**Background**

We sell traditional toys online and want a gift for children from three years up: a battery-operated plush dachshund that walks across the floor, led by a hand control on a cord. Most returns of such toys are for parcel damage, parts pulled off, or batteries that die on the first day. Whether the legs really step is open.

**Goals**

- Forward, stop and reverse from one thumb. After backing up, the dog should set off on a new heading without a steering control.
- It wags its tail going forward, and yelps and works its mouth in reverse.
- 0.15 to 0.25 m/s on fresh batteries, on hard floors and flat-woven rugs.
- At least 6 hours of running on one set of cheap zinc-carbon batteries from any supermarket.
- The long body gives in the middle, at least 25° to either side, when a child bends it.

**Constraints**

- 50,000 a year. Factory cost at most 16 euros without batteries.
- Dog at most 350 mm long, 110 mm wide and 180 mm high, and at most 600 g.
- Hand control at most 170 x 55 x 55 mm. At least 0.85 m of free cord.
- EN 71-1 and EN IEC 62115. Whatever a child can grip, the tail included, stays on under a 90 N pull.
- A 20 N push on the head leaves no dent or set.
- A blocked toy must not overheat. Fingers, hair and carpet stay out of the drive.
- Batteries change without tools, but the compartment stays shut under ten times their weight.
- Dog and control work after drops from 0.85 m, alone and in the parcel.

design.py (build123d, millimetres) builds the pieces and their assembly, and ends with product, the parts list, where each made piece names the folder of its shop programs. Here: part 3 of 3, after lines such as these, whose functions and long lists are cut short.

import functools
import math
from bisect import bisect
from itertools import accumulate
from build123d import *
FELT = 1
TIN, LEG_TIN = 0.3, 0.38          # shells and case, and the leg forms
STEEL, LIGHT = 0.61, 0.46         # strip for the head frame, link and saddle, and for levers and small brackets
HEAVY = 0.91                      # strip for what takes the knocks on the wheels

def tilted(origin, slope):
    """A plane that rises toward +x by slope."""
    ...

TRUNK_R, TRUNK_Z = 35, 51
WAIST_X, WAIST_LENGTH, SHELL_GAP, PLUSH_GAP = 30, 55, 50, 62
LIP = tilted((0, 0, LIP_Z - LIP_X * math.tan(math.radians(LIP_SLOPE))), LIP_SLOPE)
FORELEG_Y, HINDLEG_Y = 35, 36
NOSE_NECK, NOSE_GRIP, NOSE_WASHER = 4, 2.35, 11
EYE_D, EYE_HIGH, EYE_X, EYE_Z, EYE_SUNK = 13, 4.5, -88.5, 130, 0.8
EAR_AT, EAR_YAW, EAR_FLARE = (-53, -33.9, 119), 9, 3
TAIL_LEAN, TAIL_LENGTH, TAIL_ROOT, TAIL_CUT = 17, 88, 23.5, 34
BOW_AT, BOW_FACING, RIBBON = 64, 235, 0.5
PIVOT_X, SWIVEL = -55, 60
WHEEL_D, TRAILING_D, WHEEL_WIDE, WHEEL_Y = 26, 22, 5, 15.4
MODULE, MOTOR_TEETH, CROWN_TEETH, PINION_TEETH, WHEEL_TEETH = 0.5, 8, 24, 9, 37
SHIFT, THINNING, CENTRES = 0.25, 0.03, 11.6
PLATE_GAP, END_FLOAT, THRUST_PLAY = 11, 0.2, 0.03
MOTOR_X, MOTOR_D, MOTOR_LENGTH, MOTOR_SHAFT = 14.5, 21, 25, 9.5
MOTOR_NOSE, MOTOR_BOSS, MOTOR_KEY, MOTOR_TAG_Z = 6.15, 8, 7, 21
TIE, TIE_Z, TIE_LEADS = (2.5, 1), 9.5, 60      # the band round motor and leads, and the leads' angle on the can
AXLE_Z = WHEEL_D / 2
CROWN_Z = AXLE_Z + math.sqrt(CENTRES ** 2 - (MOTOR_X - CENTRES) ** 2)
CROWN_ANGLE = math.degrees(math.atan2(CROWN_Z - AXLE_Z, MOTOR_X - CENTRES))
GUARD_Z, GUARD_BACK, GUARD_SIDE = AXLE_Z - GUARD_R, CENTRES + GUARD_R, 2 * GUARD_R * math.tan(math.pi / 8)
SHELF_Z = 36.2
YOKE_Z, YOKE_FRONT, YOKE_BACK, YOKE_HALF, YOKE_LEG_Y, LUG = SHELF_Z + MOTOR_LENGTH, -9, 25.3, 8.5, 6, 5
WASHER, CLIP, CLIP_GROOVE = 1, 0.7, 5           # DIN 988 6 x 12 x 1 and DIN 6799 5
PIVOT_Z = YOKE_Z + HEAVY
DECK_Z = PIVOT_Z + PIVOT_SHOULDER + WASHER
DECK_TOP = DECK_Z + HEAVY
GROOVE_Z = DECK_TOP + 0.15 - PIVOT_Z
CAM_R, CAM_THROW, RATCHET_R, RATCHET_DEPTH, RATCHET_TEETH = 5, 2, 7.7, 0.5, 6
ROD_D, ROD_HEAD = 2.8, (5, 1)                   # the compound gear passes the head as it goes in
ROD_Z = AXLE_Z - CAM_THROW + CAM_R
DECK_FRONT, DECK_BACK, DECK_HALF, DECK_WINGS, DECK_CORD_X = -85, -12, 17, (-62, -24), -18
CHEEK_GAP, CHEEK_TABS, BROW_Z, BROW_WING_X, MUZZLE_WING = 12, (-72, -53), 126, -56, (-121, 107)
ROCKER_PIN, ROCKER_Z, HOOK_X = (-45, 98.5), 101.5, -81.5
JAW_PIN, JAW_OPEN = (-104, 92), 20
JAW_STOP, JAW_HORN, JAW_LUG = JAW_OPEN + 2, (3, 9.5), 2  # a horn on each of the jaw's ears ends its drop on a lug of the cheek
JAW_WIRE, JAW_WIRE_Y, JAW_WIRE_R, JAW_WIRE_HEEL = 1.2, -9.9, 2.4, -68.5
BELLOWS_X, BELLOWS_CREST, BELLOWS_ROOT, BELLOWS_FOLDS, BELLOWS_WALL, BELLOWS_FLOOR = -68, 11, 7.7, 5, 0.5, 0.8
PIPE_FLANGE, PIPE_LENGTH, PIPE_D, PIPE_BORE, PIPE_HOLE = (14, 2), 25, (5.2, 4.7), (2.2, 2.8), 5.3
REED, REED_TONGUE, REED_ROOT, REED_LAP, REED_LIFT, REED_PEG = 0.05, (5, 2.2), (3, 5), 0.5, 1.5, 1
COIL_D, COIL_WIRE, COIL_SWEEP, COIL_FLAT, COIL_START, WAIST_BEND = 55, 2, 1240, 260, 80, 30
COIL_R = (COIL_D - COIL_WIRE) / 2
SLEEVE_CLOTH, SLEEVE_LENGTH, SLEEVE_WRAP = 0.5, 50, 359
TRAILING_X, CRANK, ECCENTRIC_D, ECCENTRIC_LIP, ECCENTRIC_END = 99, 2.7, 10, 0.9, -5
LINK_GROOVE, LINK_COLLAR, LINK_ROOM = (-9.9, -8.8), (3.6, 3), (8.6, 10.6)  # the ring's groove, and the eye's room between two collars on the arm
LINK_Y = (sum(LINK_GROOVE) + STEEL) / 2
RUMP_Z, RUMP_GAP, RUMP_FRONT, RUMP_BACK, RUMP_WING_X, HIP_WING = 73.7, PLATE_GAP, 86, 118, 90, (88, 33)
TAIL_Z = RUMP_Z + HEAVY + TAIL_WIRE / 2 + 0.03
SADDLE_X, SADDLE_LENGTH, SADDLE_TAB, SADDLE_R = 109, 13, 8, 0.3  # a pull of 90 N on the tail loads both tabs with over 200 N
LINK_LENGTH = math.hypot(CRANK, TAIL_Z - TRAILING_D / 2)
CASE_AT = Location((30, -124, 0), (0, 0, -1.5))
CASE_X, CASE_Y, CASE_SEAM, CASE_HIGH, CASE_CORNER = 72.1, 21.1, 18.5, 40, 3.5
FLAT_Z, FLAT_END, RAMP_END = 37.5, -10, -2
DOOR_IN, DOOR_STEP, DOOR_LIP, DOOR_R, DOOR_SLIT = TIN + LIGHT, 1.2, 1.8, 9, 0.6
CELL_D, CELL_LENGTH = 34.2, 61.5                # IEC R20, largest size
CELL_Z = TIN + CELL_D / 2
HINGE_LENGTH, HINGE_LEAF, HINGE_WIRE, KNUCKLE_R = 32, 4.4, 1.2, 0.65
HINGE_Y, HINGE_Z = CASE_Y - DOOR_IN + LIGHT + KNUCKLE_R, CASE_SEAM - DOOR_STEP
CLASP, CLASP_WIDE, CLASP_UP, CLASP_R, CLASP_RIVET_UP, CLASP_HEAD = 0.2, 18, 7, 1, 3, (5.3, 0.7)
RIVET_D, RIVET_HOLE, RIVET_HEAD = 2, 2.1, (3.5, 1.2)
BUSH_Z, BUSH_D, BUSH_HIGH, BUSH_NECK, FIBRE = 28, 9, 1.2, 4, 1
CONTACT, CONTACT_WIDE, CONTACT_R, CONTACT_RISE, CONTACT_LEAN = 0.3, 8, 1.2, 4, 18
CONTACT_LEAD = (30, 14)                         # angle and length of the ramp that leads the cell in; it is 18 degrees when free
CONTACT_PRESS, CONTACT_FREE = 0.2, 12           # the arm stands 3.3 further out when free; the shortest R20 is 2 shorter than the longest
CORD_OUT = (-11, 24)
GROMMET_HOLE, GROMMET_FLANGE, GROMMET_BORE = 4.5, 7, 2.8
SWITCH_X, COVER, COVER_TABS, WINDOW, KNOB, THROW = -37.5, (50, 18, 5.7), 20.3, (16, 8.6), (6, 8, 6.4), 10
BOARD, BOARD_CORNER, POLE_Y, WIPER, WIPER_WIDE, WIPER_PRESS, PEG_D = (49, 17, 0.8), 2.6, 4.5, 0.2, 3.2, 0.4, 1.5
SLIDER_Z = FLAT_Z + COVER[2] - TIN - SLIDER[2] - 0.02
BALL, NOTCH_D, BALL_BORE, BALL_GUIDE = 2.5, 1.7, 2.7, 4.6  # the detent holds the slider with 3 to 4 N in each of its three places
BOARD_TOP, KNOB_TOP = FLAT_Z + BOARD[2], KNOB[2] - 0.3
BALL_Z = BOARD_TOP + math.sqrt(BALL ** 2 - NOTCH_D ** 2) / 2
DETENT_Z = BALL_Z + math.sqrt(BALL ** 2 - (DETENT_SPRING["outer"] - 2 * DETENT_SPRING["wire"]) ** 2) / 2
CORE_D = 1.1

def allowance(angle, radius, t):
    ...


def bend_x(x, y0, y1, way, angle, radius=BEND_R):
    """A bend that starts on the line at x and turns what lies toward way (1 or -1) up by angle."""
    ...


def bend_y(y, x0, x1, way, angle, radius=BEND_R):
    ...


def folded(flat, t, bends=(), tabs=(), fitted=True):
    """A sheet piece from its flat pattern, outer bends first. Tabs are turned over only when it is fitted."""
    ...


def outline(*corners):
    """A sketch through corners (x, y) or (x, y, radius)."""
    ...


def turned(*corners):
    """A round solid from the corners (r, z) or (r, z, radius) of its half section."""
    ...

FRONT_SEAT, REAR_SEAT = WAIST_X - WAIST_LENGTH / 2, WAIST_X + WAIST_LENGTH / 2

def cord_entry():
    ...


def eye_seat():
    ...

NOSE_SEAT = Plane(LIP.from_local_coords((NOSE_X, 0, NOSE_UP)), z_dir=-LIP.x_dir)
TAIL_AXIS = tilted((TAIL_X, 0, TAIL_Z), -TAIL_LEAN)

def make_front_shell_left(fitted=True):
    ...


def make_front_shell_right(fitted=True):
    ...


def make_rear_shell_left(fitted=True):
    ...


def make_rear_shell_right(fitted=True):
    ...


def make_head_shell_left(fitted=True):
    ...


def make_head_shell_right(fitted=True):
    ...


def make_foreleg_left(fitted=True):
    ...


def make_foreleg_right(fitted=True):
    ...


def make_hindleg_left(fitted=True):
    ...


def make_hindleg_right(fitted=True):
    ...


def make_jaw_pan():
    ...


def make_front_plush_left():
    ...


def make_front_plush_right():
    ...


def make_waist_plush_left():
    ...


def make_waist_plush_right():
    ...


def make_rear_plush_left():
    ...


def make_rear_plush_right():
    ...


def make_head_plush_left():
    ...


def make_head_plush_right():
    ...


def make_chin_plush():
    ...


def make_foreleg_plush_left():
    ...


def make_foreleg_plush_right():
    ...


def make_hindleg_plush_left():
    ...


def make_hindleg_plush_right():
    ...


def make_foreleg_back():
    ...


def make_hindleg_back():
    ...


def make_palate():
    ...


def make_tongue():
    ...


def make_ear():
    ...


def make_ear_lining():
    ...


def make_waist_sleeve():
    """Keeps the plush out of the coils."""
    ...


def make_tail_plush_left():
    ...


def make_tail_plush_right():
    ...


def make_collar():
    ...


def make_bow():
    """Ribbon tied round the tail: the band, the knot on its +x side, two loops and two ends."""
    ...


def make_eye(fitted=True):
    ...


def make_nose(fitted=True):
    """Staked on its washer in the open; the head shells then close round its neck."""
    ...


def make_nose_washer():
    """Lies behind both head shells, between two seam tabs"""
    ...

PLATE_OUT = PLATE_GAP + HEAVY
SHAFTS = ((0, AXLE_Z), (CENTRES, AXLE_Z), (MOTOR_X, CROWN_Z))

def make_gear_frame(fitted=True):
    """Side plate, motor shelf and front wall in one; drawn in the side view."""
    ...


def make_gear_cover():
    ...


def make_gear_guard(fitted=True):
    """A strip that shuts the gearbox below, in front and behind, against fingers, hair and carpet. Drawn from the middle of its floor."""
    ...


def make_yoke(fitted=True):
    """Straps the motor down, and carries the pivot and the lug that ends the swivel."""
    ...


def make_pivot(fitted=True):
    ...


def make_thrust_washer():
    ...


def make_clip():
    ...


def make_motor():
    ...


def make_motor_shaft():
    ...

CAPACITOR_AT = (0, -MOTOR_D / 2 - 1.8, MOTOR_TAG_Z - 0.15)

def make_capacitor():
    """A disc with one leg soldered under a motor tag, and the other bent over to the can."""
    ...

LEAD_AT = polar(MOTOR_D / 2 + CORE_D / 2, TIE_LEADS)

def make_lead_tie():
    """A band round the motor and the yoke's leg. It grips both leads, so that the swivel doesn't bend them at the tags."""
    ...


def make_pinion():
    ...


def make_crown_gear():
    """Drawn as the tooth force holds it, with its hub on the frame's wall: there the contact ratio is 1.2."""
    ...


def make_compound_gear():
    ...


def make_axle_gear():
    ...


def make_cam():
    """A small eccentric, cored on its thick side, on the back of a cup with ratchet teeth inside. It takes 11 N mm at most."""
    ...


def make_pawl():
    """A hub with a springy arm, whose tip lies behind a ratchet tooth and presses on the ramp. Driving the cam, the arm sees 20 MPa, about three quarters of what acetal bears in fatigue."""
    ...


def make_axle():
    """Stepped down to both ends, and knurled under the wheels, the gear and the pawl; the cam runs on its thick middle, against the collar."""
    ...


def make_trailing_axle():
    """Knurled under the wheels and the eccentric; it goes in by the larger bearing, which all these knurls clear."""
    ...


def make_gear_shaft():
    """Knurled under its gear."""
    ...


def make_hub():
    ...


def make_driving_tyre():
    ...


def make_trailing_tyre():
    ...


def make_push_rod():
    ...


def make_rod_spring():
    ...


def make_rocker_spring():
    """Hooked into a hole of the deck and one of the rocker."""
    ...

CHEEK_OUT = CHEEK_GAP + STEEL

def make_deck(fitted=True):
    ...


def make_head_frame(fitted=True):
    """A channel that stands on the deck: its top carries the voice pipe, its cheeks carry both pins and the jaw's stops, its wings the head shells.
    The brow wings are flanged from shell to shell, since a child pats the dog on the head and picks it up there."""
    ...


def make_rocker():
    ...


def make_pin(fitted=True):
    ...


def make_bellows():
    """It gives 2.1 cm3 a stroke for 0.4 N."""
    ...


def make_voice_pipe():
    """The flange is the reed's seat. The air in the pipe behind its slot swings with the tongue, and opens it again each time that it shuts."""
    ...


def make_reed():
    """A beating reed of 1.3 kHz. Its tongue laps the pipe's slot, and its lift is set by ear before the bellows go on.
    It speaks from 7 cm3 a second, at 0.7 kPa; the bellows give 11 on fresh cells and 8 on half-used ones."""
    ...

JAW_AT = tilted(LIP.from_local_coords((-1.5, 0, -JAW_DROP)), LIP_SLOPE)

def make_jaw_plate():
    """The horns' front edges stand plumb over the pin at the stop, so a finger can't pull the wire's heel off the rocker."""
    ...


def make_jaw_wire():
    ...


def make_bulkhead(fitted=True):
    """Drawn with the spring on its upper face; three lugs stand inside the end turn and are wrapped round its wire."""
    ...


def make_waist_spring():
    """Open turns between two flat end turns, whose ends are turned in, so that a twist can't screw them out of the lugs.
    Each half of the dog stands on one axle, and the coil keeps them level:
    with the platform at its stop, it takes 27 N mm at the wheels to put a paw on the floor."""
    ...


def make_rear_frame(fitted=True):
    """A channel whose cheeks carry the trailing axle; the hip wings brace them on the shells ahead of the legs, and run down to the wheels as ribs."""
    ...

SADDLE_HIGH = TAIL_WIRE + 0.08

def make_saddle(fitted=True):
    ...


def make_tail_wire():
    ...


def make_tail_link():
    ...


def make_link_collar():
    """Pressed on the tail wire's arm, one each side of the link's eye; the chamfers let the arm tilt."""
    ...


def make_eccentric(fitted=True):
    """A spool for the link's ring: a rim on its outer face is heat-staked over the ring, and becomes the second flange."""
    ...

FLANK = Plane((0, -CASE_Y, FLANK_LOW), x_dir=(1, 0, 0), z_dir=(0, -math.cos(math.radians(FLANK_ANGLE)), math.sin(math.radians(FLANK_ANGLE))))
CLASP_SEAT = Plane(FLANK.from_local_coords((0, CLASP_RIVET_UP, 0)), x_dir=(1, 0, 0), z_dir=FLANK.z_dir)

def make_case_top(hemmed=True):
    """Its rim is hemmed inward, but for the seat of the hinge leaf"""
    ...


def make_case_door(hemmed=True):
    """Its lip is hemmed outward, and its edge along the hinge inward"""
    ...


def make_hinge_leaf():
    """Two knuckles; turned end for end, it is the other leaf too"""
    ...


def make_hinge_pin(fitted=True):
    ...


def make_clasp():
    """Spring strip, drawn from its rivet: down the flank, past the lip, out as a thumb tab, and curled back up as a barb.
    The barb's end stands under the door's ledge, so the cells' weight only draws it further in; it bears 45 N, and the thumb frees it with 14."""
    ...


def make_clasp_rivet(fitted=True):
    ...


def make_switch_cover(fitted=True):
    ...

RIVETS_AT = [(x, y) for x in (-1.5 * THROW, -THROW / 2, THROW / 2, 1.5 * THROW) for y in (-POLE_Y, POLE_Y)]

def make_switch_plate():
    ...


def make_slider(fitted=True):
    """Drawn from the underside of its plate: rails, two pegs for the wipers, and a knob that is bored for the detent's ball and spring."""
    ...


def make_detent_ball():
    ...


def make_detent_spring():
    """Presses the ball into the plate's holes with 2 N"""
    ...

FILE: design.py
def make_wiper():
    """A bronze bow on a peg of the slider; its two feet stand two rivets apart"""
    root, radius, half, toe = 1.3, 0.5, WIPER_WIDE / 2, 35
    knees = 2 * radius + WIPER
    span = Vector(THROW - root, SLIDER_Z - WIPER - (BOARD_TOP + RIVET_HEAD[1] - WIPER_PRESS) - knees)
    leg = math.sqrt(span.length ** 2 - knees ** 2)
    angle = round(math.degrees(math.atan2(span.Y, span.X) + math.atan2(knees, leg)), 1)
    foot = root + allowance(angle, radius, WIPER) + leg
    with BuildSketch() as flat:
        RectangleRounded(2 * (foot + allowance(angle + toe, radius, WIPER) + 1.5), WIPER_WIDE, 0.6)
        Circle(PEG_D / 2 + 0.05, mode=Mode.SUBTRACT)
    return folded(flat.sketch, WIPER, [bend_x(side * x, -half, half, side, turn, radius) for x, turn in ((foot, angle + toe), (root, -angle)) for side in (-1, 1)])


CONTACT_X = CASE_X - TIN - FIBRE


def make_cell_contact():
    """Drawn from its rivet: up the wall, over, and down to the middle of the cell's end; its tip leads the cell in"""
    half, outer, lean, (tip, ramp) = CONTACT_WIDE / 2, CONTACT_R + CONTACT, math.radians(CONTACT_LEAN), CONTACT_LEAD
    arm = (BUSH_Z - CELL_Z + CONTACT_RISE) / math.cos(lean)
    bridge = CONTACT_X - CELL_LENGTH + CONTACT_PRESS - 2 * outer - arm * math.sin(lean)
    bends, at = [], CONTACT_RISE
    for angle, straight in ((90, bridge), (90 - CONTACT_LEAN, arm), (CONTACT_LEAN + tip, ramp)):
        bends.insert(0, bend_y(at, -half, half, 1, angle, CONTACT_R))
        at += allowance(angle, CONTACT_R, CONTACT) + straight
    with BuildSketch() as flat:
        add(outline((-half, -4, 1), (-half, at, 2), (half, at, 2), (half, -4, 1)))
        Circle(RIVET_HOLE / 2, mode=Mode.SUBTRACT)
    return folded(flat.sketch, CONTACT, bends)


def make_end_bush():
    bore, neck = RIVET_HOLE / 2, TIN + FIBRE - 0.05
    return turned((bore, -neck), (BUSH_NECK / 2, -neck), (BUSH_NECK / 2, 0), (BUSH_D / 2, 0), (BUSH_D / 2, BUSH_HIGH, 0.8), (bore, BUSH_HIGH))


def make_fibre_washer():
    with BuildSketch() as flat:
        Circle(BUSH_D / 2 + 0.6)
        Circle(BUSH_NECK / 2 + 0.05, mode=Mode.SUBTRACT)
    return folded(flat.sketch, FIBRE)


END_GRIP = BUSH_HIGH + TIN + FIBRE + CONTACT


def rivet(grip):
    (head, high), r = RIVET_HEAD, RIVET_D / 2
    with BuildPart() as piece:
        with BuildSketch(Plane.XZ):
            with BuildLine():
                Polyline((head / 2, 0), (r, 0), (r, -grip), (head / 2, -grip))
                TangentArc((0, high), (head / 2, 0), tangent=(1, 0))
                TangentArc((0, -grip - high), (head / 2, -grip), tangent=(1, 0))
                Line((0, high), (0, -grip - high))
            make_face()
        revolve(axis=Axis.Z)
    return piece.part


def make_switch_rivet():
    return rivet(BOARD[2])


def make_end_rivet():
    return rivet(END_GRIP)


def make_cell():
    r, cap = CELL_D / 2, CELL_LENGTH - 1.5
    return turned((0, 0), (r, 0, 1), (r, cap, 1), (4.7, cap), (4.7, CELL_LENGTH, 0.5), (0, CELL_LENGTH))


def make_fuse():
    """A disc whose long leg is soldered to the plus contact, and its short one to the red lead."""
    with BuildPart() as fuse:
        with Locations((8.5, 0, 1.2)):
            Cylinder(3.2, 2.2)
        fillet(fuse.edges().filter_by(GeomType.CIRCLE), 0.8)
        with Locations(Location((3.5, 0, 0.25), (0, 90, 0))):
            Cylinder(0.25, 7)
        with Locations(Location((5.5, 2, 1.2), (0, 90, 0))):
            Cylinder(0.25, 3.5)
    return fuse.part


def make_grommet():
    bore, groove, flange, gap = GROMMET_BORE / 2, GROMMET_HOLE / 2, GROMMET_FLANGE / 2, 0.25
    side = [(bore, gap + 0.9), (flange, gap + 0.9, 0.5), (flange, gap), (groove, gap)]
    return turned(*side, *((r, -z, *rest) for r, z, *rest in side[::-1]))


# ================================================================ Assembly
def across(x, z, turn=0, y=0):
    """Places a round piece with its axis along y."""
    return Location((x, y, z), (-90, 0, turn))


def side_view(x, y, z=0):
    """Places a piece that is drawn in the side view; its thickness runs toward -y."""
    return Location((x, y, z), (90, 0, 0))


def in_case(x, y, z):
    return list((CASE_AT * Pos(x, y, z)).position)


def lead(d, finish, *stops):
    """A cable through stops (body, point)."""
    points = [Vector(point) for _, point in stops]
    legs = [(b - a).normalized() for a, b in zip(points, points[1:])]
    ways = [(a + b).normalized() for a, b in zip([legs[0], *legs], [*legs, legs[-1]])]
    return {"d": d, "finish": finish, "through": [[name, list(point), list(way)] for (name, _), point, way in zip(stops, points, ways)]}


if __name__ == "__main__":
    motor_at = Pos(PIVOT_X + MOTOR_X, 0, SHELF_Z)
    ears = [Pos(EAR_AT[0], side * EAR_AT[1], EAR_AT[2]) * Rot(0, 0, 90 + side * (EAR_YAW - 90)) * Rot(90 - EAR_FLARE, 0, 0) for side in (1, -1)]
    eye = eye_seat()
    eyes = [Plane((eye.origin.X, side * eye.origin.Y, eye.origin.Z), z_dir=(eye.z_dir.X, side * eye.z_dir.Y, eye.z_dir.Z)).offset(-EYE_SUNK).location for side in (1, -1)]
    tail_at = tilted(TAIL_AXIS.offset(TAIL_ROOT).origin, -TAIL_CUT).location
    trailing_z = TRAILING_D / 2
    link_at = side_view(TRAILING_X + CRANK, LINK_Y, trailing_z) * Rot(0, 0, math.degrees(math.acos(-CRANK / LINK_LENGTH)))
    ends = [CASE_AT * Rot(0, 0, turn) * Plane((-CASE_X, 0, BUSH_Z), x_dir=(0, 1, 0), z_dir=(1, 0, 0)).location for turn in (0, 180)]
    switch_at, slider_at = CASE_AT * Pos(SWITCH_X, 0, FLAT_Z), CASE_AT * Pos(SWITCH_X - THROW / 2, 0, SLIDER_Z)
    ball_at, entry = slider_at * Pos(0, 0, BALL_Z - SLIDER_Z), cord_entry()
    gear_shaft, hub, grommet, bulkhead, pin = make_gear_shaft(), make_hub(), make_grommet(), make_bulkhead(), make_pin()
    ear, lining, eyeball, foreleg_back, hindleg_back = make_ear(), make_ear_lining(), make_eye(), make_foreleg_back(), make_hindleg_back()
    leaf, cell, switch_rivet, wiper = make_hinge_leaf(), make_cell(), make_switch_rivet(), make_wiper()
    assembly = Compound(children=[
        Location((0, 0, DECK_Z)) * make_deck(),  # Deck-1
        side_view(PIVOT_X, PLATE_OUT) * make_gear_frame(),  # Gear frame-1
        side_view(PIVOT_X, -PLATE_GAP) * make_gear_cover(),  # Gear cover-1
        Location((PIVOT_X + CENTRES / 2, 0, GUARD_Z - TIN)) * make_gear_guard(),  # Gear guard-1
        Location((PIVOT_X, 0, YOKE_Z)) * make_yoke(),  # Yoke-1
        Location((PIVOT_X, 0, PIVOT_Z)) * make_pivot(),  # Pivot-1
        Location((PIVOT_X, 0, DECK_Z - WASHER)) * make_thrust_washer(),  # Thrust washer-1
        Location((PIVOT_X, 0, PIVOT_Z + GROOVE_Z + 0.02), (0, 0, 180)) * make_clip(),  # Pivot clip-1
        motor_at * make_motor(),  # Motor-1
        motor_at * make_motor_shaft(),  # Motor shaft-1
        *[motor_at * Rot(0, 0, turn) * Pos(CAPACITOR_AT) * make_capacitor() for turn in (0, 180)],  # Capacitor
        motor_at * Pos(0, 0, TIE_Z) * make_lead_tie(),  # Lead tie-1
        motor_at * Pos(0, 0, 0.5 - MOTOR_SHAFT) * make_pinion(),  # Pinion-1
        across(PIVOT_X + MOTOR_X, CROWN_Z) * make_crown_gear(),  # Crown gear-1
        across(PIVOT_X + CENTRES, AXLE_Z, -CROWN_ANGLE) * make_compound_gear(),  # Compound gear-1
        across(PIVOT_X, AXLE_Z) * make_axle_gear(),  # Axle gear-1
        *[across(PIVOT_X + x, z) * gear_shaft for x, z in SHAFTS[1:]],  # Gear shaft
        across(PIVOT_X, AXLE_Z) * make_axle(),  # Axle-1
        across(TRAILING_X, trailing_z) * make_trailing_axle(),  # Trailing axle-1
        across(PIVOT_X, AXLE_Z) * make_cam(),  # Cam-1
        across(PIVOT_X, AXLE_Z) * make_pawl(),  # Pawl-1
        *[across(x, z, 0, side * WHEEL_Y) * hub for x, z in ((PIVOT_X, AXLE_Z), (TRAILING_X, trailing_z)) for side in (-1, 1)],  # Hub
        *[across(PIVOT_X, AXLE_Z, 0, side * WHEEL_Y) * make_driving_tyre() for side in (-1, 1)],  # Driving tyre
        *[across(TRAILING_X, trailing_z, 0, side * WHEEL_Y) * make_trailing_tyre() for side in (-1, 1)],  # Trailing tyre
        Location((PIVOT_X, 0, ROD_Z)) * make_push_rod(),  # Push rod-1
        Location((PIVOT_X, 0, ROD_Z + ROD_HEAD[1])) * make_rod_spring(),  # Rod spring-1
        Location((0, 0, BROW_Z)) * make_head_frame(),  # Head frame-1
        Location((0, 0, ROCKER_Z)) * make_rocker(),  # Rocker-1
        *[side_view(x, -CHEEK_OUT, z) * pin for x, z in (ROCKER_PIN, JAW_PIN)],  # Pin

        Location((HOOK_X, 0, DECK_TOP)) * make_rocker_spring(),  # Rocker spring-1
        Location((BELLOWS_X, 0, ROCKER_Z + LIGHT)) * make_bellows(),  # Bellows-1
        Location((BELLOWS_X, 0, BROW_Z - PIPE_FLANGE[1])) * make_voice_pipe(),  # Voice pipe-1
        Location((BELLOWS_X, 0, BROW_Z - PIPE_FLANGE[1] - REED)) * make_reed(),  # Reed-1
        Location((0, JAW_WIRE_Y, 0)) * make_jaw_wire(),  # Jaw wire-1
        JAW_AT.location * make_jaw_plate(),  # Jaw plate-1
        JAW_AT.location * make_jaw_pan(),  # Jaw pan-1
        JAW_AT.location * make_chin_plush(),  # Chin plush-1
        JAW_AT.offset(LIGHT).location * make_tongue(),  # Tongue-1
        Plane.YZ.location * Pos(0, TRUNK_Z, FRONT_SEAT - LIGHT) * bulkhead,  # Bulkhead-1
        Plane((REAR_SEAT + LIGHT, 0, TRUNK_Z), x_dir=(0, 1, 0), z_dir=(-1, 0, 0)).location * bulkhead,  # Bulkhead-2
        Plane.YZ.location * Location((0, TRUNK_Z, FRONT_SEAT), (0, 0, COIL_START)) * make_waist_spring(),  # Waist spring-1
        Location((WAIST_X, 0, TRUNK_Z - COIL_D / 2 - SLEEVE_CLOTH), (0, 0, 90)) * make_waist_sleeve(),  # Waist sleeve-1
        Location((0, 0, RUMP_Z)) * make_rear_frame(),  # Rear frame-1
        across(TRAILING_X, trailing_z) * make_eccentric(),  # Eccentric-1
        link_at * make_tail_link(),  # Tail link-1
        Location((TRAILING_X, 0, TAIL_Z)) * make_tail_wire(),  # Tail wire-1
        *[across(TRAILING_X, TAIL_Z, 0, -y) * make_link_collar() for y in (LINK_ROOM[0], LINK_ROOM[1] + LINK_COLLAR[1])],  # Link collar
        Location((SADDLE_X, 0, RUMP_Z + HEAVY + SADDLE_HIGH)) * make_saddle(),  # Saddle-1
        Location() * make_front_shell_left(),  # Front shell left-1
        Location() * make_front_shell_right(),  # Front shell right-1
        Location() * make_rear_shell_left(),  # Rear shell left-1
        Location() * make_rear_shell_right(),  # Rear shell right-1
        LIP.location * make_head_shell_left(),  # Head shell left-1
        LIP.location * make_head_shell_right(),  # Head shell right-1
        Location((0, -FORELEG_Y, 0)) * make_foreleg_left(),  # Foreleg left-1
        Location((0, FORELEG_Y, 0)) * make_foreleg_right(),  # Foreleg right-1
        Location((0, -HINDLEG_Y, 0)) * make_hindleg_left(),  # Hindleg left-1
        Location((0, HINDLEG_Y, 0)) * make_hindleg_right(),  # Hindleg right-1
        Location() * make_front_plush_left(),  # Front plush left-1
        Location() * make_front_plush_right(),  # Front plush right-1
        Location() * make_waist_plush_left(),  # Waist plush left-1
        Location() * make_waist_plush_right(),  # Waist plush right-1
        Location() * make_rear_plush_left(),  # Rear plush left-1
        Location() * make_rear_plush_right(),  # Rear plush right-1
        LIP.location * make_head_plush_left(),  # Head plush left-1
        LIP.location * make_head_plush_right(),  # Head plush right-1
        Location((0, -FORELEG_Y, 0)) * make_foreleg_plush_left(),  # Foreleg plush left-1
        Location((0, FORELEG_Y, 0)) * make_foreleg_plush_right(),  # Foreleg plush right-1
        Location((0, -HINDLEG_Y, 0)) * make_hindleg_plush_left(),  # Hindleg plush left-1
        Location((0, HINDLEG_Y, 0)) * make_hindleg_plush_right(),  # Hindleg plush right-1
        *[side_view(0, y) * foreleg_back for y in (FELT - FORELEG_Y, FORELEG_Y)],  # Foreleg back
        *[side_view(0, y) * hindleg_back for y in (FELT - HINDLEG_Y, HINDLEG_Y)],  # Hindleg back
        tail_at * make_tail_plush_left(),  # Tail plush left-1
        tail_at * make_tail_plush_right(),  # Tail plush right-1
        TAIL_AXIS.offset(BOW_AT).location * Rot(0, 0, BOW_FACING) * make_bow(),  # Bow-1
        LIP.offset(-FELT).location * make_palate(),  # Palate-1
        *[place * ear for place in ears],  # Ear
        *[place * Pos(0, 0, -FELT) * lining for place in ears],  # Ear lining
        *[place * eyeball for place in eyes],  # Eye
        NOSE_SEAT.location * make_nose(),  # Nose-1
        NOSE_SEAT.offset(-NOSE_GRIP - STEEL).location * make_nose_washer(),  # Nose washer-1
        Location() * make_collar(),  # Collar-1
        entry.location * grommet,  # Grommet-1
        Location((DECK_CORD_X, 0, DECK_Z + HEAVY / 2)) * grommet,  # Grommet-2
        CASE_AT * Location((TIN / 2 - CASE_X, *CORD_OUT), (0, 90, 0)) * grommet,  # Grommet-3
        CASE_AT * make_case_top(),  # Case top-1
        CASE_AT * make_case_door(),  # Case door-1
        *[CASE_AT * Plane((0, CASE_Y - DOOR_IN, HINGE_Z), x_dir=(way, 0, 0), z_dir=(0, 1, 0)).location * leaf for way in (1, -1)],  # Hinge leaf
        CASE_AT * Location((HINGE_LENGTH / 2 - 0.05, HINGE_Y, HINGE_Z), (0, 90, 0)) * make_hinge_pin(),  # Hinge pin-1
        CASE_AT * CLASP_SEAT.location * make_clasp(),  # Clasp-1
        CASE_AT * CLASP_SEAT.offset(CLASP).location * make_clasp_rivet(),  # Clasp rivet-1
        *[end * Rot(180, 0, 0) * make_end_bush() for end in ends],  # End bush
        *[end * Pos(0, 0, TIN) * make_fibre_washer() for end in ends],  # Fibre washer
        *[end * Pos(0, 0, TIN + FIBRE) * make_cell_contact() for end in ends],  # Cell contact
        *[end * Pos(0, 0, END_GRIP - BUSH_HIGH) * make_end_rivet() for end in ends],  # End rivet
        ends[0] * Pos(2.4, -1, TIN + FIBRE + CONTACT) * make_fuse(),  # Fuse-1
        *[CASE_AT * Location((x, 0, CELL_Z), (0, -90, 0)) * cell for x in (0, CELL_LENGTH)],  # Cell
        switch_at * make_switch_plate(),  # Switch plate-1
        *[switch_at * Pos(x, y, BOARD[2]) * switch_rivet for x, y in RIVETS_AT],  # Switch rivet
        slider_at * make_slider(),  # Slider-1
        *[slider_at * Pos(0, y, -WIPER) * wiper for y in (-POLE_Y, POLE_Y)],  # Wiper
        ball_at * make_detent_ball(),  # Detent ball-1
        ball_at * Pos(0, 0, DETENT_Z - BALL_Z) * make_detent_spring(),  # Detent spring-1
        switch_at * make_switch_cover(),  # Switch cover-1
    ])

    def made(material, finish, *names, **more):
        return {name: {"folder": name.lower().replace(" ", "_"), "material": material, "finish": finish, **more} for name in names}

    def pair(*names):
        return [f"{name} {side}" for name in names for side in ("left", "right")]

    def copies(*names):
        return [name if name[-1].isdigit() else f"{name}-1" for name in names]

    def joined(how, first, *others):
        return [[*copies(first, other), how] for other in others]

    def put(*names, way=None, travel=60, **more):
        return {"put": [name if name[0] == "@" else copies(name)[0] for name in names], **({"from": list(way), "travel": travel} if way else {}), **more}

    def hinge(name, on, moves, at, axis, **more):
        return {"name": name, "type": "hinge", "on": on, "moves": moves, "at": list(at), "axis": list(axis), **more}

    X, Y, Z = Vector(1, 0, 0), Vector(0, 1, 0), Vector(0, 0, 1)
    case_x, case_y = [(CASE_AT * Pos(way)).position - CASE_AT.position for way in (X, Y)]
    off_flank = (CASE_AT * Pos(FLANK.z_dir)).position - CASE_AT.position
    SIDES = ((1, "left", -Y), (2, "right", Y))
    BLACK, BLUE, RED = "#16151b fabric", "#1e9fe0 paint", "#e8453c plastic"
    MOTOR = "DC motor 140 size, 3 V 1.5 W, 6000 rpm at 1 mN m, with thermal cut-out at 80 C in its end cap"

    pole = lambda rivet, side: in_case(SWITCH_X + rivet * THROW, side * (POLE_Y + (RIVET_HEAD[0] + CORE_D) / 2), FLAT_Z - 0.05)
    floor_run = [(-50, -131, 21), (-56, -118, 15), (-71, -73, 8), (-104, -34, 4), (-134, -10, 2), (-131, 0, 8), (-106, -13, 23), (-87, -32, 36), (-62, -51, 43),
                 (-42, -61, 45), (-24, -83, 45), (20, -115, 45), (39, -121, 43), (88, -89, 25), (145, -60, 4), (154, -47, 2), (150, -16, 2), (149, 32, 2),
                 (139, 115, 20), (102, 131, 55), (83, 125, 65), (49, 80, 75), (43, 44, 78), (31, 21, 86), (1, 10, 88), (-13, -1, 92)]

    def core(side):
        """One core of the twin cord, from its switch rivet to its motor tag."""
        beside = lambda point, way=Y: Vector(point) + way * (side * CORE_D / 2)
        out, stop = [Vector(p) for p in floor_run], lambda point: ("front", point)
        flats = [(b - a).cross(Z).normalized() for a, b in zip([Vector(in_case(-CASE_X, *CORD_OUT)), *out], [*out[1:], entry.origin])]
        return lead(CORE_D, RED, stop(pole(-1.5, side)), stop(in_case(-58, side * POLE_Y - 1, 35.9)), stop(in_case(-63, side * 1.5 - 7, 34)),
                    *(stop(beside(in_case(x, *CORD_OUT))) for x in (4 - CASE_X, -CASE_X - 2)), *(stop(beside(p, way)) for p, way in zip(out, flats)),
                    *(stop(beside(p)) for p in (entry.from_local_coords((0, 0, 9)) + X * 5, entry.from_local_coords((0, 0, 4)), entry.from_local_coords((0, 0, -3)),
                                                (DECK_CORD_X, 0, DECK_Z + 4), (DECK_CORD_X, 0, DECK_Z - 4))),
                    stop((-11, side * 3, 48)), stop((-12, side * 9, 33)), stop((-23, side * 11.5, 33)),
                    *(("platform", (PIVOT_X + MOTOR_X + x, side * y, SHELF_Z + z)) for x, y, z in (
                        (LEAD_AT.X + 3, LEAD_AT.Y + 0.8, 2.5), (LEAD_AT.X, LEAD_AT.Y, TIE_Z - 2), (LEAD_AT.X, LEAD_AT.Y, TIE_Z + 2),
                        (LEAD_AT.X - 0.5, LEAD_AT.Y + 1.5, MOTOR_TAG_Z - 2), (1, MOTOR_D / 2 + 1.9, MOTOR_TAG_Z + 0.5))))

    def flank(part, leg, n, side, way, *more):
        """An open half shell with its plush and its leg."""
        return {"group": f"{part} {side}", "steps": [put(f"{part} shell {side}"), *more, put(f"{part} plush {side}", way=way, travel=45),
                                                     put(f"{leg} back-{n}", way=way, travel=20), put(f"{leg} {side}", way=way, travel=20)]}

    def face(n, side, way):
        return {"group": f"face {side}", "steps": [put(f"Head shell {side}"), put(f"Head plush {side}", way=way, travel=45),
                                                   put(f"Eye-{n}", way=Plane(eyes[n - 1]).z_dir, travel=15)]}

    def in_switch(finish, *points):
        return lead(0.8, finish, *(("front", p) for p in points))

    product = {
        "name": "Wired plush dachshund",
        "yearly": 50000,
        "pieces": {
            **made("steel DC01", "tin steel", "Deck", "Gear frame", "Gear guard", "Yoke", "Head frame", "Rear frame", "Bulkhead", "Saddle",
                   *pair("Front shell", "Rear shell", "Head shell", "Foreleg", "Hindleg"), set=True),
            **made("steel DC01", "tin steel", "Gear cover", "Rocker", "Tail link", "Jaw pan", "Nose washer"),
            **made("steel DC01", "black paint", "Jaw plate"),
            **made("steel DC01", BLUE, "Case top", "Case door", "Hinge leaf"),
            **made("steel DC01", BLUE, "Switch cover", set=True),
            **made("spring steel", BLUE, "Clasp", flexible=True),
            **made("cold-heading steel C10C", BLUE, "Clasp rivet", set=True),
            **made("cold-heading steel C10C", "zinc steel", "Pin", "Hinge pin", set=True),
            **made("cold-heading steel C10C", "zinc steel", "Push rod"),
            **made("cold-heading steel C10C", "blackened steel", "Axle", "Trailing axle", "Gear shaft"),
            **made("spring steel", "steel", "Rod spring", "Rocker spring", "Detent spring", "Jaw wire", "Tail wire"),
            **made("spring steel", "steel", "Waist spring", flexible=True),
            **made("brass C260", "brass", "Pivot", set=True),
            **made("brass C360", "brass", "Pinion"),
            **made("brass C260", "brass", "Reed", flexible=True),
            **made("phosphor bronze", "bronze", "Wiper", flexible=True),
            **made("spring steel", "nickel steel", "Cell contact", flexible=True),
            **made("acetal (POM)", "white plastic", "Crown gear", "Axle gear", "Link collar"),
            **made("acetal (POM)", "white plastic", "Eccentric", set=True),
            **made("acetal (POM)", "white plastic", "Pawl", flexible=True),
            **made("PA6", "#e6dcc0 plastic", "Compound gear", "Cam"),
            **made("acetal (POM)", "black plastic", "Hub"),
            **made("ABS", "black plastic", "End bush", "Voice pipe"),
            **made("ABS", "black plastic", "Nose", set=True),
            **made("ABS", "#2f8fd6 plastic", "Eye", set=True),
            **made("ABS", "#d8262c plastic", "Slider", set=True),
            **made("rubber NR", "black rubber", "Driving tyre", "Trailing tyre"),
            **made("silicone", "#d8c49a rubber", "Bellows"),
            **made("phenolic laminate", "#6b3f1f plastic", "Switch plate"),
            **made("card", "#8a3a2a card", "Fibre washer"),
            **made("fabric", BLACK, *pair("Front plush", "Waist plush", "Rear plush", "Head plush", "Foreleg plush", "Hindleg plush", "Tail plush"),
                   "Chin plush", "Ear", "Foreleg back", "Hindleg back", "Waist sleeve"),
            **made("felt", "#16151b felt", "Palate"),
            **made("felt", "#c9b21e felt", "Ear lining"),
            **made("felt", "#d0182c felt", "Tongue"),
            "Collar": {"bought": "braid ribbon 8 mm, cut to length", "material": "fabric", "finish": "#dc2a30 fabric", "grams": 1},
            "Bow": {"bought": "satin ribbon 14 mm, tied in a bow", "material": "fabric", "finish": "#f5a09a fabric", "grams": 1},
            "Motor": {"bought": MOTOR, "material": "steel", "finish": "zinc steel", "grams": 23},
            "Motor shaft": {"bought": MOTOR, "material": "steel", "finish": "steel", "grams": 0.9},
            "Capacitor": {"bought": "ceramic disc capacitor 100 nF 50 V", "finish": "#c8862c plastic", "grams": 0.2},
            "Fuse": {"bought": "resettable PTC fuse 0.5 A 16 V, trips at 0.9 A", "finish": "yellow plastic", "grams": 0.3},
            "Cell": {"bought": "D cell R20 1.5 V, zinc-carbon", "material": "steel", "finish": "#b02820 paint", "grams": 100},
            "Grommet": {"bought": "rubber grommet for a 4.5 mm hole", "material": "rubber", "finish": "black rubber", "grams": 0.1},
            "Lead tie": {"bought": "cable tie 2.5 x 150", "material": "PA6", "finish": "black plastic", "grams": 0.2, "flexible": True},
            "Thrust washer": {"bought": "shim ring DIN 988 6 x 12 x 1", "material": "steel", "finish": "steel", "grams": 0.7},
            "Pivot clip": {"bought": "DIN6799 5"},
            "Detent ball": {"bought": f"BALL {BALL:g}"},
            "Switch rivet": {"bought": f"RIVET 2x{BOARD[2]:g}", "material": "brass", "finish": "brass"},
            "End rivet": {"bought": f"RIVET 2x{END_GRIP:g}", "material": "brass", "finish": "blackened steel"},
        },
        "bodies": {
            "front": copies("Deck"),
            "platform": copies("Gear frame", "Gear cover", "Gear guard", "Yoke", "Pivot", "Pivot clip", "Thrust washer", "Motor", "Capacitor-1", "Capacitor-2", "Lead tie"),
            "driving wheels": copies("Axle", "Axle gear", "Pawl", "Hub-1", "Hub-2", "Driving tyre-1", "Driving tyre-2"),
            "compound gear": copies("Compound gear", "Gear shaft-1"),
            "crown gear": copies("Crown gear", "Gear shaft-2"),
            "rotor": copies("Motor shaft", "Pinion"),
            "cam": copies("Cam"),
            "push rod": copies("Push rod", "Rod spring"),
            "rocker": copies("Rocker"),
            "jaw": copies("Jaw plate", "Jaw wire", "Jaw pan", "Chin plush", "Tongue"),
            "rear": copies("Bulkhead-2", "Rear frame", "Saddle", *pair("Rear shell", "Rear plush", "Hindleg", "Hindleg plush"), "Hindleg back-1", "Hindleg back-2"),
            "trailing wheels": copies("Trailing axle", "Eccentric", "Hub-3", "Hub-4", "Trailing tyre-1", "Trailing tyre-2"),
            "tail link": copies("Tail link"),
            "tail": copies("Tail wire", "Link collar-1", "Link collar-2", *pair("Tail plush"), "Bow"),
            "slider": copies("Slider", "Wiper-1", "Wiper-2", "Detent spring"),
            "detent": copies("Detent ball"),
            "door": copies("Case door", "Hinge leaf-2"),
        },
        "joins": [
            *joined("stake", "Gear frame", "Gear cover"), *joined("stake", "Gear guard", "Gear frame", "Gear cover"),
            *joined("stake", "Yoke", "Gear frame"), *joined("stake", "Pivot", "Yoke"),
            *joined("solder", "Motor", "Capacitor-1", "Capacitor-2"), *joined("tie", "Lead tie", "Motor"), *joined("solder", "Pinion", "Motor shaft"),
            *joined("press", "Gear shaft-1", "Compound gear"), *joined("press", "Gear shaft-2", "Crown gear"),
            *joined("press", "Axle", "Axle gear", "Pawl", "Hub-1", "Hub-2"), *joined("press", "Trailing axle", "Eccentric", "Hub-3", "Hub-4"),
            *joined("press", "Tail wire", "Link collar-1", "Link collar-2"),
            *([f"Hub-{n + k}", f"{kind} tyre-{n}", "press"] for k, kind in ((0, "Driving"), (2, "Trailing")) for n in (1, 2)),
            *joined("stake", "Head frame", "Deck", *pair("Head shell")), *joined("stake", "Pin-1", "Head frame"), *joined("stake", "Pin-2", "Head frame"),
            *joined("glue", "Voice pipe", "Reed", "Head frame"), *joined("press", "Voice pipe", "Bellows"),
            *joined("solder", "Jaw plate", "Jaw pan", "Jaw wire"), *joined("glue", "Chin plush", "Jaw pan"), *joined("glue", "Tongue", "Jaw plate"),
            *joined("stake", "Deck", *pair("Front shell")), *joined("stake", "Bulkhead-1", *pair("Front shell"), "Waist spring"),
            *joined("stake", "Rear frame", *pair("Rear shell")), *joined("stake", "Bulkhead-2", *pair("Rear shell"), "Waist spring"),
            *joined("stake", "Saddle", "Rear frame"), *joined("glue", "Waist sleeve", "Waist spring"), *joined("stake", "Nose", "Nose washer"),
            *([*copies(*pair(f"{part} shell")), "stake"] for part in ("Front", "Rear", "Head")),
            *(join for n, side, _ in SIDES for join in (
                *([f"{part} plush {side}-1", f"{part} shell {side}-1", "glue"] for part in ("Front", "Rear", "Head")),
                *([f"Waist plush {side}-1", f"{part} plush {side}-1", "sew"] for part in ("Front", "Rear")),
                *([f"{leg} {side}-1", f"{part} shell {side}-1", "stake"] for leg, part in (("Foreleg", "Front"), ("Hindleg", "Rear"))),
                *([f"{leg} plush {side}-1", f"{leg} {side}-1", "glue"] for leg in ("Foreleg", "Hindleg")),
                *([f"{leg} back-{n}", f"{leg} plush {side}-1", "sew"] for leg in ("Foreleg", "Hindleg")),
                *joined("sew", f"Ear-{n}", f"Head plush {side}", f"Ear lining-{n}"), *joined("stake", f"Head shell {side}", f"Eye-{n}"),
                *joined("glue", f"Head plush {side}", "Palate"), *joined("glue", "Collar", f"Front plush {side}"),
                *joined("glue", f"Tail plush {side}", "Tail wire"), *joined("sew", "Bow", f"Tail plush {side}"))),
            *([*copies(*pair(f"{part} plush")), "sew"] for part in ("Front", "Waist", "Rear", "Head", "Tail")),
            *joined("snap", "Grommet-1", "Front shell left"), *joined("snap", "Grommet-2", "Deck"), *joined("snap", "Grommet-3", "Case top"),
            *joined("weld", "Hinge leaf-1", "Case top"), *joined("weld", "Hinge leaf-2", "Case door"), *joined("stake", "Hinge pin", "Hinge leaf-1"),
            *joined("stake", "Clasp rivet", "Case top"), *joined("stake", "Switch cover", "Case top"), *joined("solder", "Fuse", "Cell contact-1"),
            *joined("stake", "Slider", "Wiper-1", "Wiper-2"),
        ],
        "joints": [
            hinge("swivel", "front", "platform", (PIVOT_X, 0, DECK_Z), Z, range=[-SWIVEL, SWIVEL]),
            hinge("drive", "platform", "driving wheels", (PIVOT_X, 0, AXLE_Z), Y),
            hinge("compound", "platform", "compound gear", (PIVOT_X + CENTRES, 0, AXLE_Z), Y),
            hinge("crown", "platform", "crown gear", (PIVOT_X + MOTOR_X, 0, CROWN_Z), Y),
            hinge("rotor", "platform", "rotor", motor_at.position, Z),
            # The pawl lets the cam turn on the axle one way only
            hinge("freewheel", "driving wheels", "cam", (PIVOT_X, 0, AXLE_Z), Y, holds_by=copies("Pawl", "Cam")),
            {"name": "push rod", "type": "slide", "on": "platform", "moves": "push rod", "at": [PIVOT_X, 0, DECK_Z], "axis": [0, 0, 1], "range": [0, 2 * CAM_THROW]},
            hinge("bellows", "front", "rocker", (ROCKER_PIN[0], 0, ROCKER_PIN[1]), Y, range=[0, 24]),
            hinge("jaw", "front", "jaw", (JAW_PIN[0], 0, JAW_PIN[1]), -Y, range=[0, JAW_STOP]),
            hinge("waist", "front", "rear", (WAIST_X, 0, TRUNK_Z), Z, range=[-WAIST_BEND, WAIST_BEND], flexes="Waist spring-1"),
            hinge("trailing", "rear", "trailing wheels", (TRAILING_X, 0, trailing_z), Y),
            hinge("tail link", "trailing wheels", "tail link", (TRAILING_X + CRANK, LINK_Y - STEEL / 2, trailing_z), Y),
            hinge("tail", "rear", "tail", (SADDLE_X, 0, TAIL_Z), X, range=[-18, 18]),
            {"name": "switch", "type": "slide", "on": "front", "moves": "slider", "at": list(slider_at.position), "axis": list(case_x), "range": [0, THROW],
             "holds_by": copies("Detent ball", "Switch plate")},
            {"name": "detent", "type": "slide", "on": "slider", "moves": "detent", "at": list(ball_at.position), "axis": [0, 0, 1], "range": [0, 0.5]},
            hinge("door", "front", "door", in_case(0, HINGE_Y, HINGE_Z), case_x, range=[0, 150], lifted=True, holds_by=copies("Clasp", "Case door")),
        ],
        "stops": [
            *({"joint": "swivel", "at": at, "between": copies("Yoke", "Deck")} for at in (-SWIVEL, SWIVEL)),
            *({"joint": "switch", "at": at, "between": copies("Slider", "Switch cover")} for at in (0, THROW)),
            {"joint": "jaw", "at": JAW_STOP, "between": copies("Jaw plate", "Head frame")},
        ],
        "loops": [
            {"between": ["tail link", "tail"], "type": "slot", "at": [TRAILING_X, LINK_Y - STEEL / 2, TAIL_Z], "axis": [1, 0, 0], "along": [0, 1, 0]},
        ],
        "couples": [
            {"follows": "compound", "drive": "drive", "ratio": -WHEEL_TEETH / PINION_TEETH, "between": copies("Compound gear", "Axle gear")},
            {"follows": "crown", "drive": "compound", "ratio": -WHEEL_TEETH / PINION_TEETH, "between": copies("Crown gear", "Compound gear")},
            {"follows": "rotor", "drive": "crown", "ratio": -CROWN_TEETH / MOTOR_TEETH, "between": copies("Pinion", "Crown gear")},
        ],
        "followers": [
            {"joint": "push rod", "between": copies("Push rod", "Cam"), "toward": -1},
            {"joint": "bellows", "between": copies("Rocker", "Push rod"), "toward": -1},
            {"joint": "jaw", "between": copies("Jaw wire", "Rocker"), "toward": 1},
            {"joint": "detent", "between": copies("Detent ball", "Switch plate"), "toward": -1},
        ],
        "drives": [{"joint": "drive", "by": copies("Motor", "Motor shaft"), "rated": 0.03, "peak": 0.104, "speed": 710}],
        "rolls": {"along": [-1, 0, 0], "wheels": [["drive", "Driving tyre-1"], ["trailing", "Trailing tyre-1"]], "driven_by": "drive"},
        "slings": [[name, "front", "rear"] for name in copies(*pair("Waist plush"), "Waist sleeve")],
        # The bellows are drawn at rest; the rocker's top squeezes them up ahead of the jaw wire, which stays below it
        "bends": [copies("Pawl", "Cam"), copies("Bellows", "Rocker"), copies("Bellows", "Jaw wire"), copies("Clasp", "Case door"),
                  *(copies(f"Wiper-{2 - n % 2}", f"Switch rivet-{n}") for n in range(1, len(RIVETS_AT) + 1))],
        "springs": [
            {"copy": "Waist spring-1", "from": ["front", [FRONT_SEAT, 0, TRUNK_Z - COIL_R]], "to": ["rear", [REAR_SEAT, 0, TRUNK_Z - COIL_R]]},
            {"copy": "Rod spring-1", "from": ["push rod", [PIVOT_X, 0, ROD_Z + ROD_HEAD[1]]], "to": ["platform", [PIVOT_X, 0, SHELF_Z - HEAVY]]},
            {"copy": "Rocker spring-1", "from": ["front", [HOOK_X, 0, DECK_TOP]], "to": ["rocker", [HOOK_X, 0, ROCKER_Z]]},
            {"copy": "Detent spring-1", "from": ["detent", in_case(SWITCH_X - THROW / 2, 0, DETENT_Z)], "to": ["slider", in_case(SWITCH_X - THROW / 2, 0, SLIDER_Z + KNOB_TOP)]},
        ],
        # One rail: two D cells in series, 3 V; 0.35 A running and 0.6 A for a moment at starts; stalled, 1.2 A flows, and trips the fuse.
        # Plus runs through the fuse to the two inner rivets of one row of the switch, minus to those of the other row.
        # The wipers join these to the outer rivets at one end or the other, which are cross-wired; the twin cord (2 x 0.14 mm2)
        # runs from one pair of them to the motor's tags. The slider's middle position opens both poles and is the stop.
        # The cord is knotted behind the grommets of case and shell; the knots aren't drawn
        "cables": [
            core(-1), core(1),
            in_switch("red plastic", in_case(1.5 - CONTACT_X, 6.2, BUSH_Z + 1), in_case(-64, 6, 33.5), in_case(-54, 7.5, 35), in_case(SWITCH_X - 10, 7, 35.3), pole(-0.5, 1)),
            in_switch("black plastic", in_case(CONTACT_X - CONTACT - 0.2, -2.8, BUSH_Z + 1), in_case(68.5, -6, 30.5), in_case(63, -7, 34.5), in_case(50, -7, 35.3),
                      in_case(SWITCH_X + 10, -7, 35.3), pole(0.5, -1)),
            *(in_switch(finish, pole(-0.5, side), in_case(SWITCH_X, side * 6.8, 36.4), pole(0.5, side)) for finish, side in (("red plastic", 1), ("black plastic", -1))),
            *(in_switch("yellow plastic", pole(-1.5, side), *(in_case(SWITCH_X + way * THROW, -way * side, 36 + side * 0.45) for way in (-1, 1)), pole(1.5, -side))
              for side in (-1, 1)),
        ],
        "order": [
            put("Deck"), put("Grommet-2", way=Z, travel=10),
            {"group": "platform", "steps": [
                put("Gear frame"), put("Rod spring", way=-Y, travel=30), put("Push rod", way=-Z, travel=100),
                put("Axle gear", way=-Z, travel=25), put("Axle", way=-Y, travel=35),
                *(step for name, shaft in (("Compound gear", "Gear shaft-1"), ("Crown gear", "Gear shaft-2")) for step in (
                    {"group": name, "steps": [put(shaft), put(name, way=Y, travel=35)]}, put(f"@{name}", way=-Y, travel=40))),
                put("Cam", way=-Y, travel=30), put("Pawl", way=-Y, travel=30), put("Gear guard", way=-Y, travel=40), put("Gear cover", way=-Y, travel=20),
                {"group": "motor", "steps": [put("Motor", "Motor shaft"), put("Pinion", way=-Z, travel=15), put("Capacitor-1", way=-Y, travel=10),
                                             put("Capacitor-2", way=Y, travel=10)]}, put("@motor", way=Z, travel=40),
                {"group": "yoke", "steps": [put("Yoke"), put("Pivot", way=Z, travel=15)]}, put("@yoke", way=Z, travel=75),
                *(step for n, side, way in SIDES for step in (
                    {"group": f"driving wheel {n}", "steps": [put(f"Hub-{n}"), put(f"Driving tyre-{n}", way=way, travel=10)]}, put(f"@driving wheel {n}", way=way, travel=15))),
                put("Thrust washer", way=Z, travel=45)]},
            put("@platform", way=-Z, travel=50), put("Pivot clip", way=X, travel=15), put("Lead tie", in_place="tied"),
            {"group": "head", "steps": [
                put("Head frame"), {"group": "voice", "steps": [put("Voice pipe"), put("Reed", way=-Z, travel=10), put("Bellows", way=-Z, travel=10)]},
                put("@voice", way=-Z, travel=90), put("Rocker", way=-Z, travel=45), put("Pin-1", way=-Y, travel=30), put("Rocker spring", way=-Z, travel=45),
                {"group": "jaw", "steps": [put("Jaw plate"), put("Jaw wire", way=JAW_AT.z_dir, travel=15), put("Jaw pan", way=-JAW_AT.z_dir, travel=15), put("Chin plush", way=-JAW_AT.z_dir, travel=20), put("Tongue", way=JAW_AT.z_dir, travel=10)]},
                put("@jaw", way=-Z, travel=45), put("Pin-2", way=-Y, travel=30)]},
            put("@head", way=Z, travel=65),
            {"group": "waist", "steps": [put("Bulkhead-1"), put("Waist spring", way=X, travel=10), put("Waist sleeve", way=X), put("Bulkhead-2", way=X, travel=10)]},
            # Legs and eyes go on each half shell while it lies open; the legs' tabs pass knife slits in the plush, which aren't drawn.
            # The plush hangs by them, folded back, until the tabs of frames and seams are turned over, and is cemented then
            flank("Front", "Foreleg", *SIDES[0], put("Grommet-1", way=entry.z_dir, travel=10)), put("@Front left", way=-Y, travel=40), put("@waist", way=Y, travel=70),
            flank("Front", "Foreleg", *SIDES[1]), put("@Front right", way=Y, travel=40),
            {"group": "rump", "steps": [
                put("Rear frame"), {"group": "crank", "steps": [put("Tail link"), put("Eccentric", way=Y, travel=10)]}, put("@crank", way=-Z, travel=80),
                {"group": "tail arm", "steps": [put("Tail wire"), put("Link collar-1", way=-Y, travel=12)]}, put("@tail arm", path=[[0, 5.5, 0], [0, 0, 20]]),
                put("Link collar-2", way=-Y, travel=10), put("Saddle", way=Z, travel=8), put("Trailing axle", way=Y, travel=40),
                *(step for n, side, way in SIDES for step in (
                    {"group": f"trailing wheel {n}", "steps": [put(f"Hub-{n + 2}"), put(f"Trailing tyre-{n}", way=way, travel=10)]}, put(f"@trailing wheel {n}", way=way, travel=15)))]},
            flank("Rear", "Hindleg", *SIDES[0]), put("@Rear left", way=-Y, travel=40), put("@rump", way=Y, travel=70),
            flank("Rear", "Hindleg", *SIDES[1]), put("@Rear right", way=Y, travel=40),
            *(put(f"Waist plush {side}", way=way, travel=45) for _, side, way in SIDES), put("Collar", in_place="tied"),
            face(*SIDES[0]), put("@face left", way=-Y, travel=45),
            {"group": "nose", "steps": [put("Nose"), put("Nose washer", way=LIP.x_dir, travel=10)]}, put("@nose", way=Y, travel=20),
            face(*SIDES[1]), put("@face right", way=Y, travel=45), put("Palate", way=-LIP.x_dir, travel=60),
            *(put(f"Tail plush {side}", way=way, travel=45) for _, side, way in SIDES), put("Bow", in_place="tied"),
            *(step for n, side, way in SIDES for step in (
                *(put(f"{leg} plush {side}", way=way, travel=20) for leg in ("Foreleg", "Hindleg")),
                {"group": f"ear {n}", "steps": [put(f"Ear-{n}"), put(f"Ear lining-{n}", way=-way, travel=15)]}, put(f"@ear {n}", way=way, travel=25))),
            {"group": "case", "steps": [
                put("Case top"), put("Hinge leaf-1", way=-Z, travel=15), put("Clasp", way=off_flank, travel=20), put("Clasp rivet", way=off_flank, travel=10),
                put("Grommet-3", way=-case_x, travel=10),
                *(step for n, way in ((1, -case_x), (2, case_x)) for step in (
                    put(f"End bush-{n}", way=way, travel=10), put(f"Fibre washer-{n}", way=-way, travel=10), put(f"Cell contact-{n}", way=-Z, travel=30),
                    put(f"End rivet-{n}", way=way, travel=10))),
                put("Fuse", way=case_x, travel=10),
                {"group": "switch plate", "steps": [put("Switch plate"), put(*(f"Switch rivet-{n}" for n in range(1, len(RIVETS_AT) + 1)), way=Z, travel=10)]}, put("@switch plate", way=Z, travel=10),
                {"group": "slider", "steps": [put("Slider"), put("Wiper-1", "Wiper-2", way=-Z, travel=10), put("Detent spring", way=-Z, travel=15),
                                              put("Detent ball", way=-Z, travel=10)]}, put("@slider", way=Z, travel=10),
                put("Switch cover", way=Z, travel=20), put("Cell-1", way=-Z, travel=45), put("Cell-2", way=-Z, travel=45),
                {"group": "door", "steps": [put("Case door"), put("Hinge leaf-2", way=case_y, travel=10)]}, put("@door", way=-Z, travel=30),
                put("Hinge pin", way=case_x, travel=40)]},
            put("@case", way=-Y, travel=50),
        ],
        # Forward the pawl slips and the cam rests; in reverse the pawl takes the cam along.
        # Nothing steers the platform: backing, it folds to one side like a trailer, and going forward it draws the body into line on the new heading.
        "show": [
            {"move": {"drive": -720, "freewheel": 720}, "seconds": 1.4, "steady": True},
            {"move": {"switch": THROW}, "seconds": 0.4},
            {"move": {"drive": 360, "swivel": 45, "waist": -15}, "seconds": 2.2, "steady": True},
            {"move": {"switch": 0}, "seconds": 0.4},
            {"move": {"drive": -720, "freewheel": 1800, "swivel": 0, "waist": 0}, "seconds": 2, "steady": True},
        ],
        "spec": {
            "grams": 675,
            "volts": 3, "watts": 1.8,
        },
    }
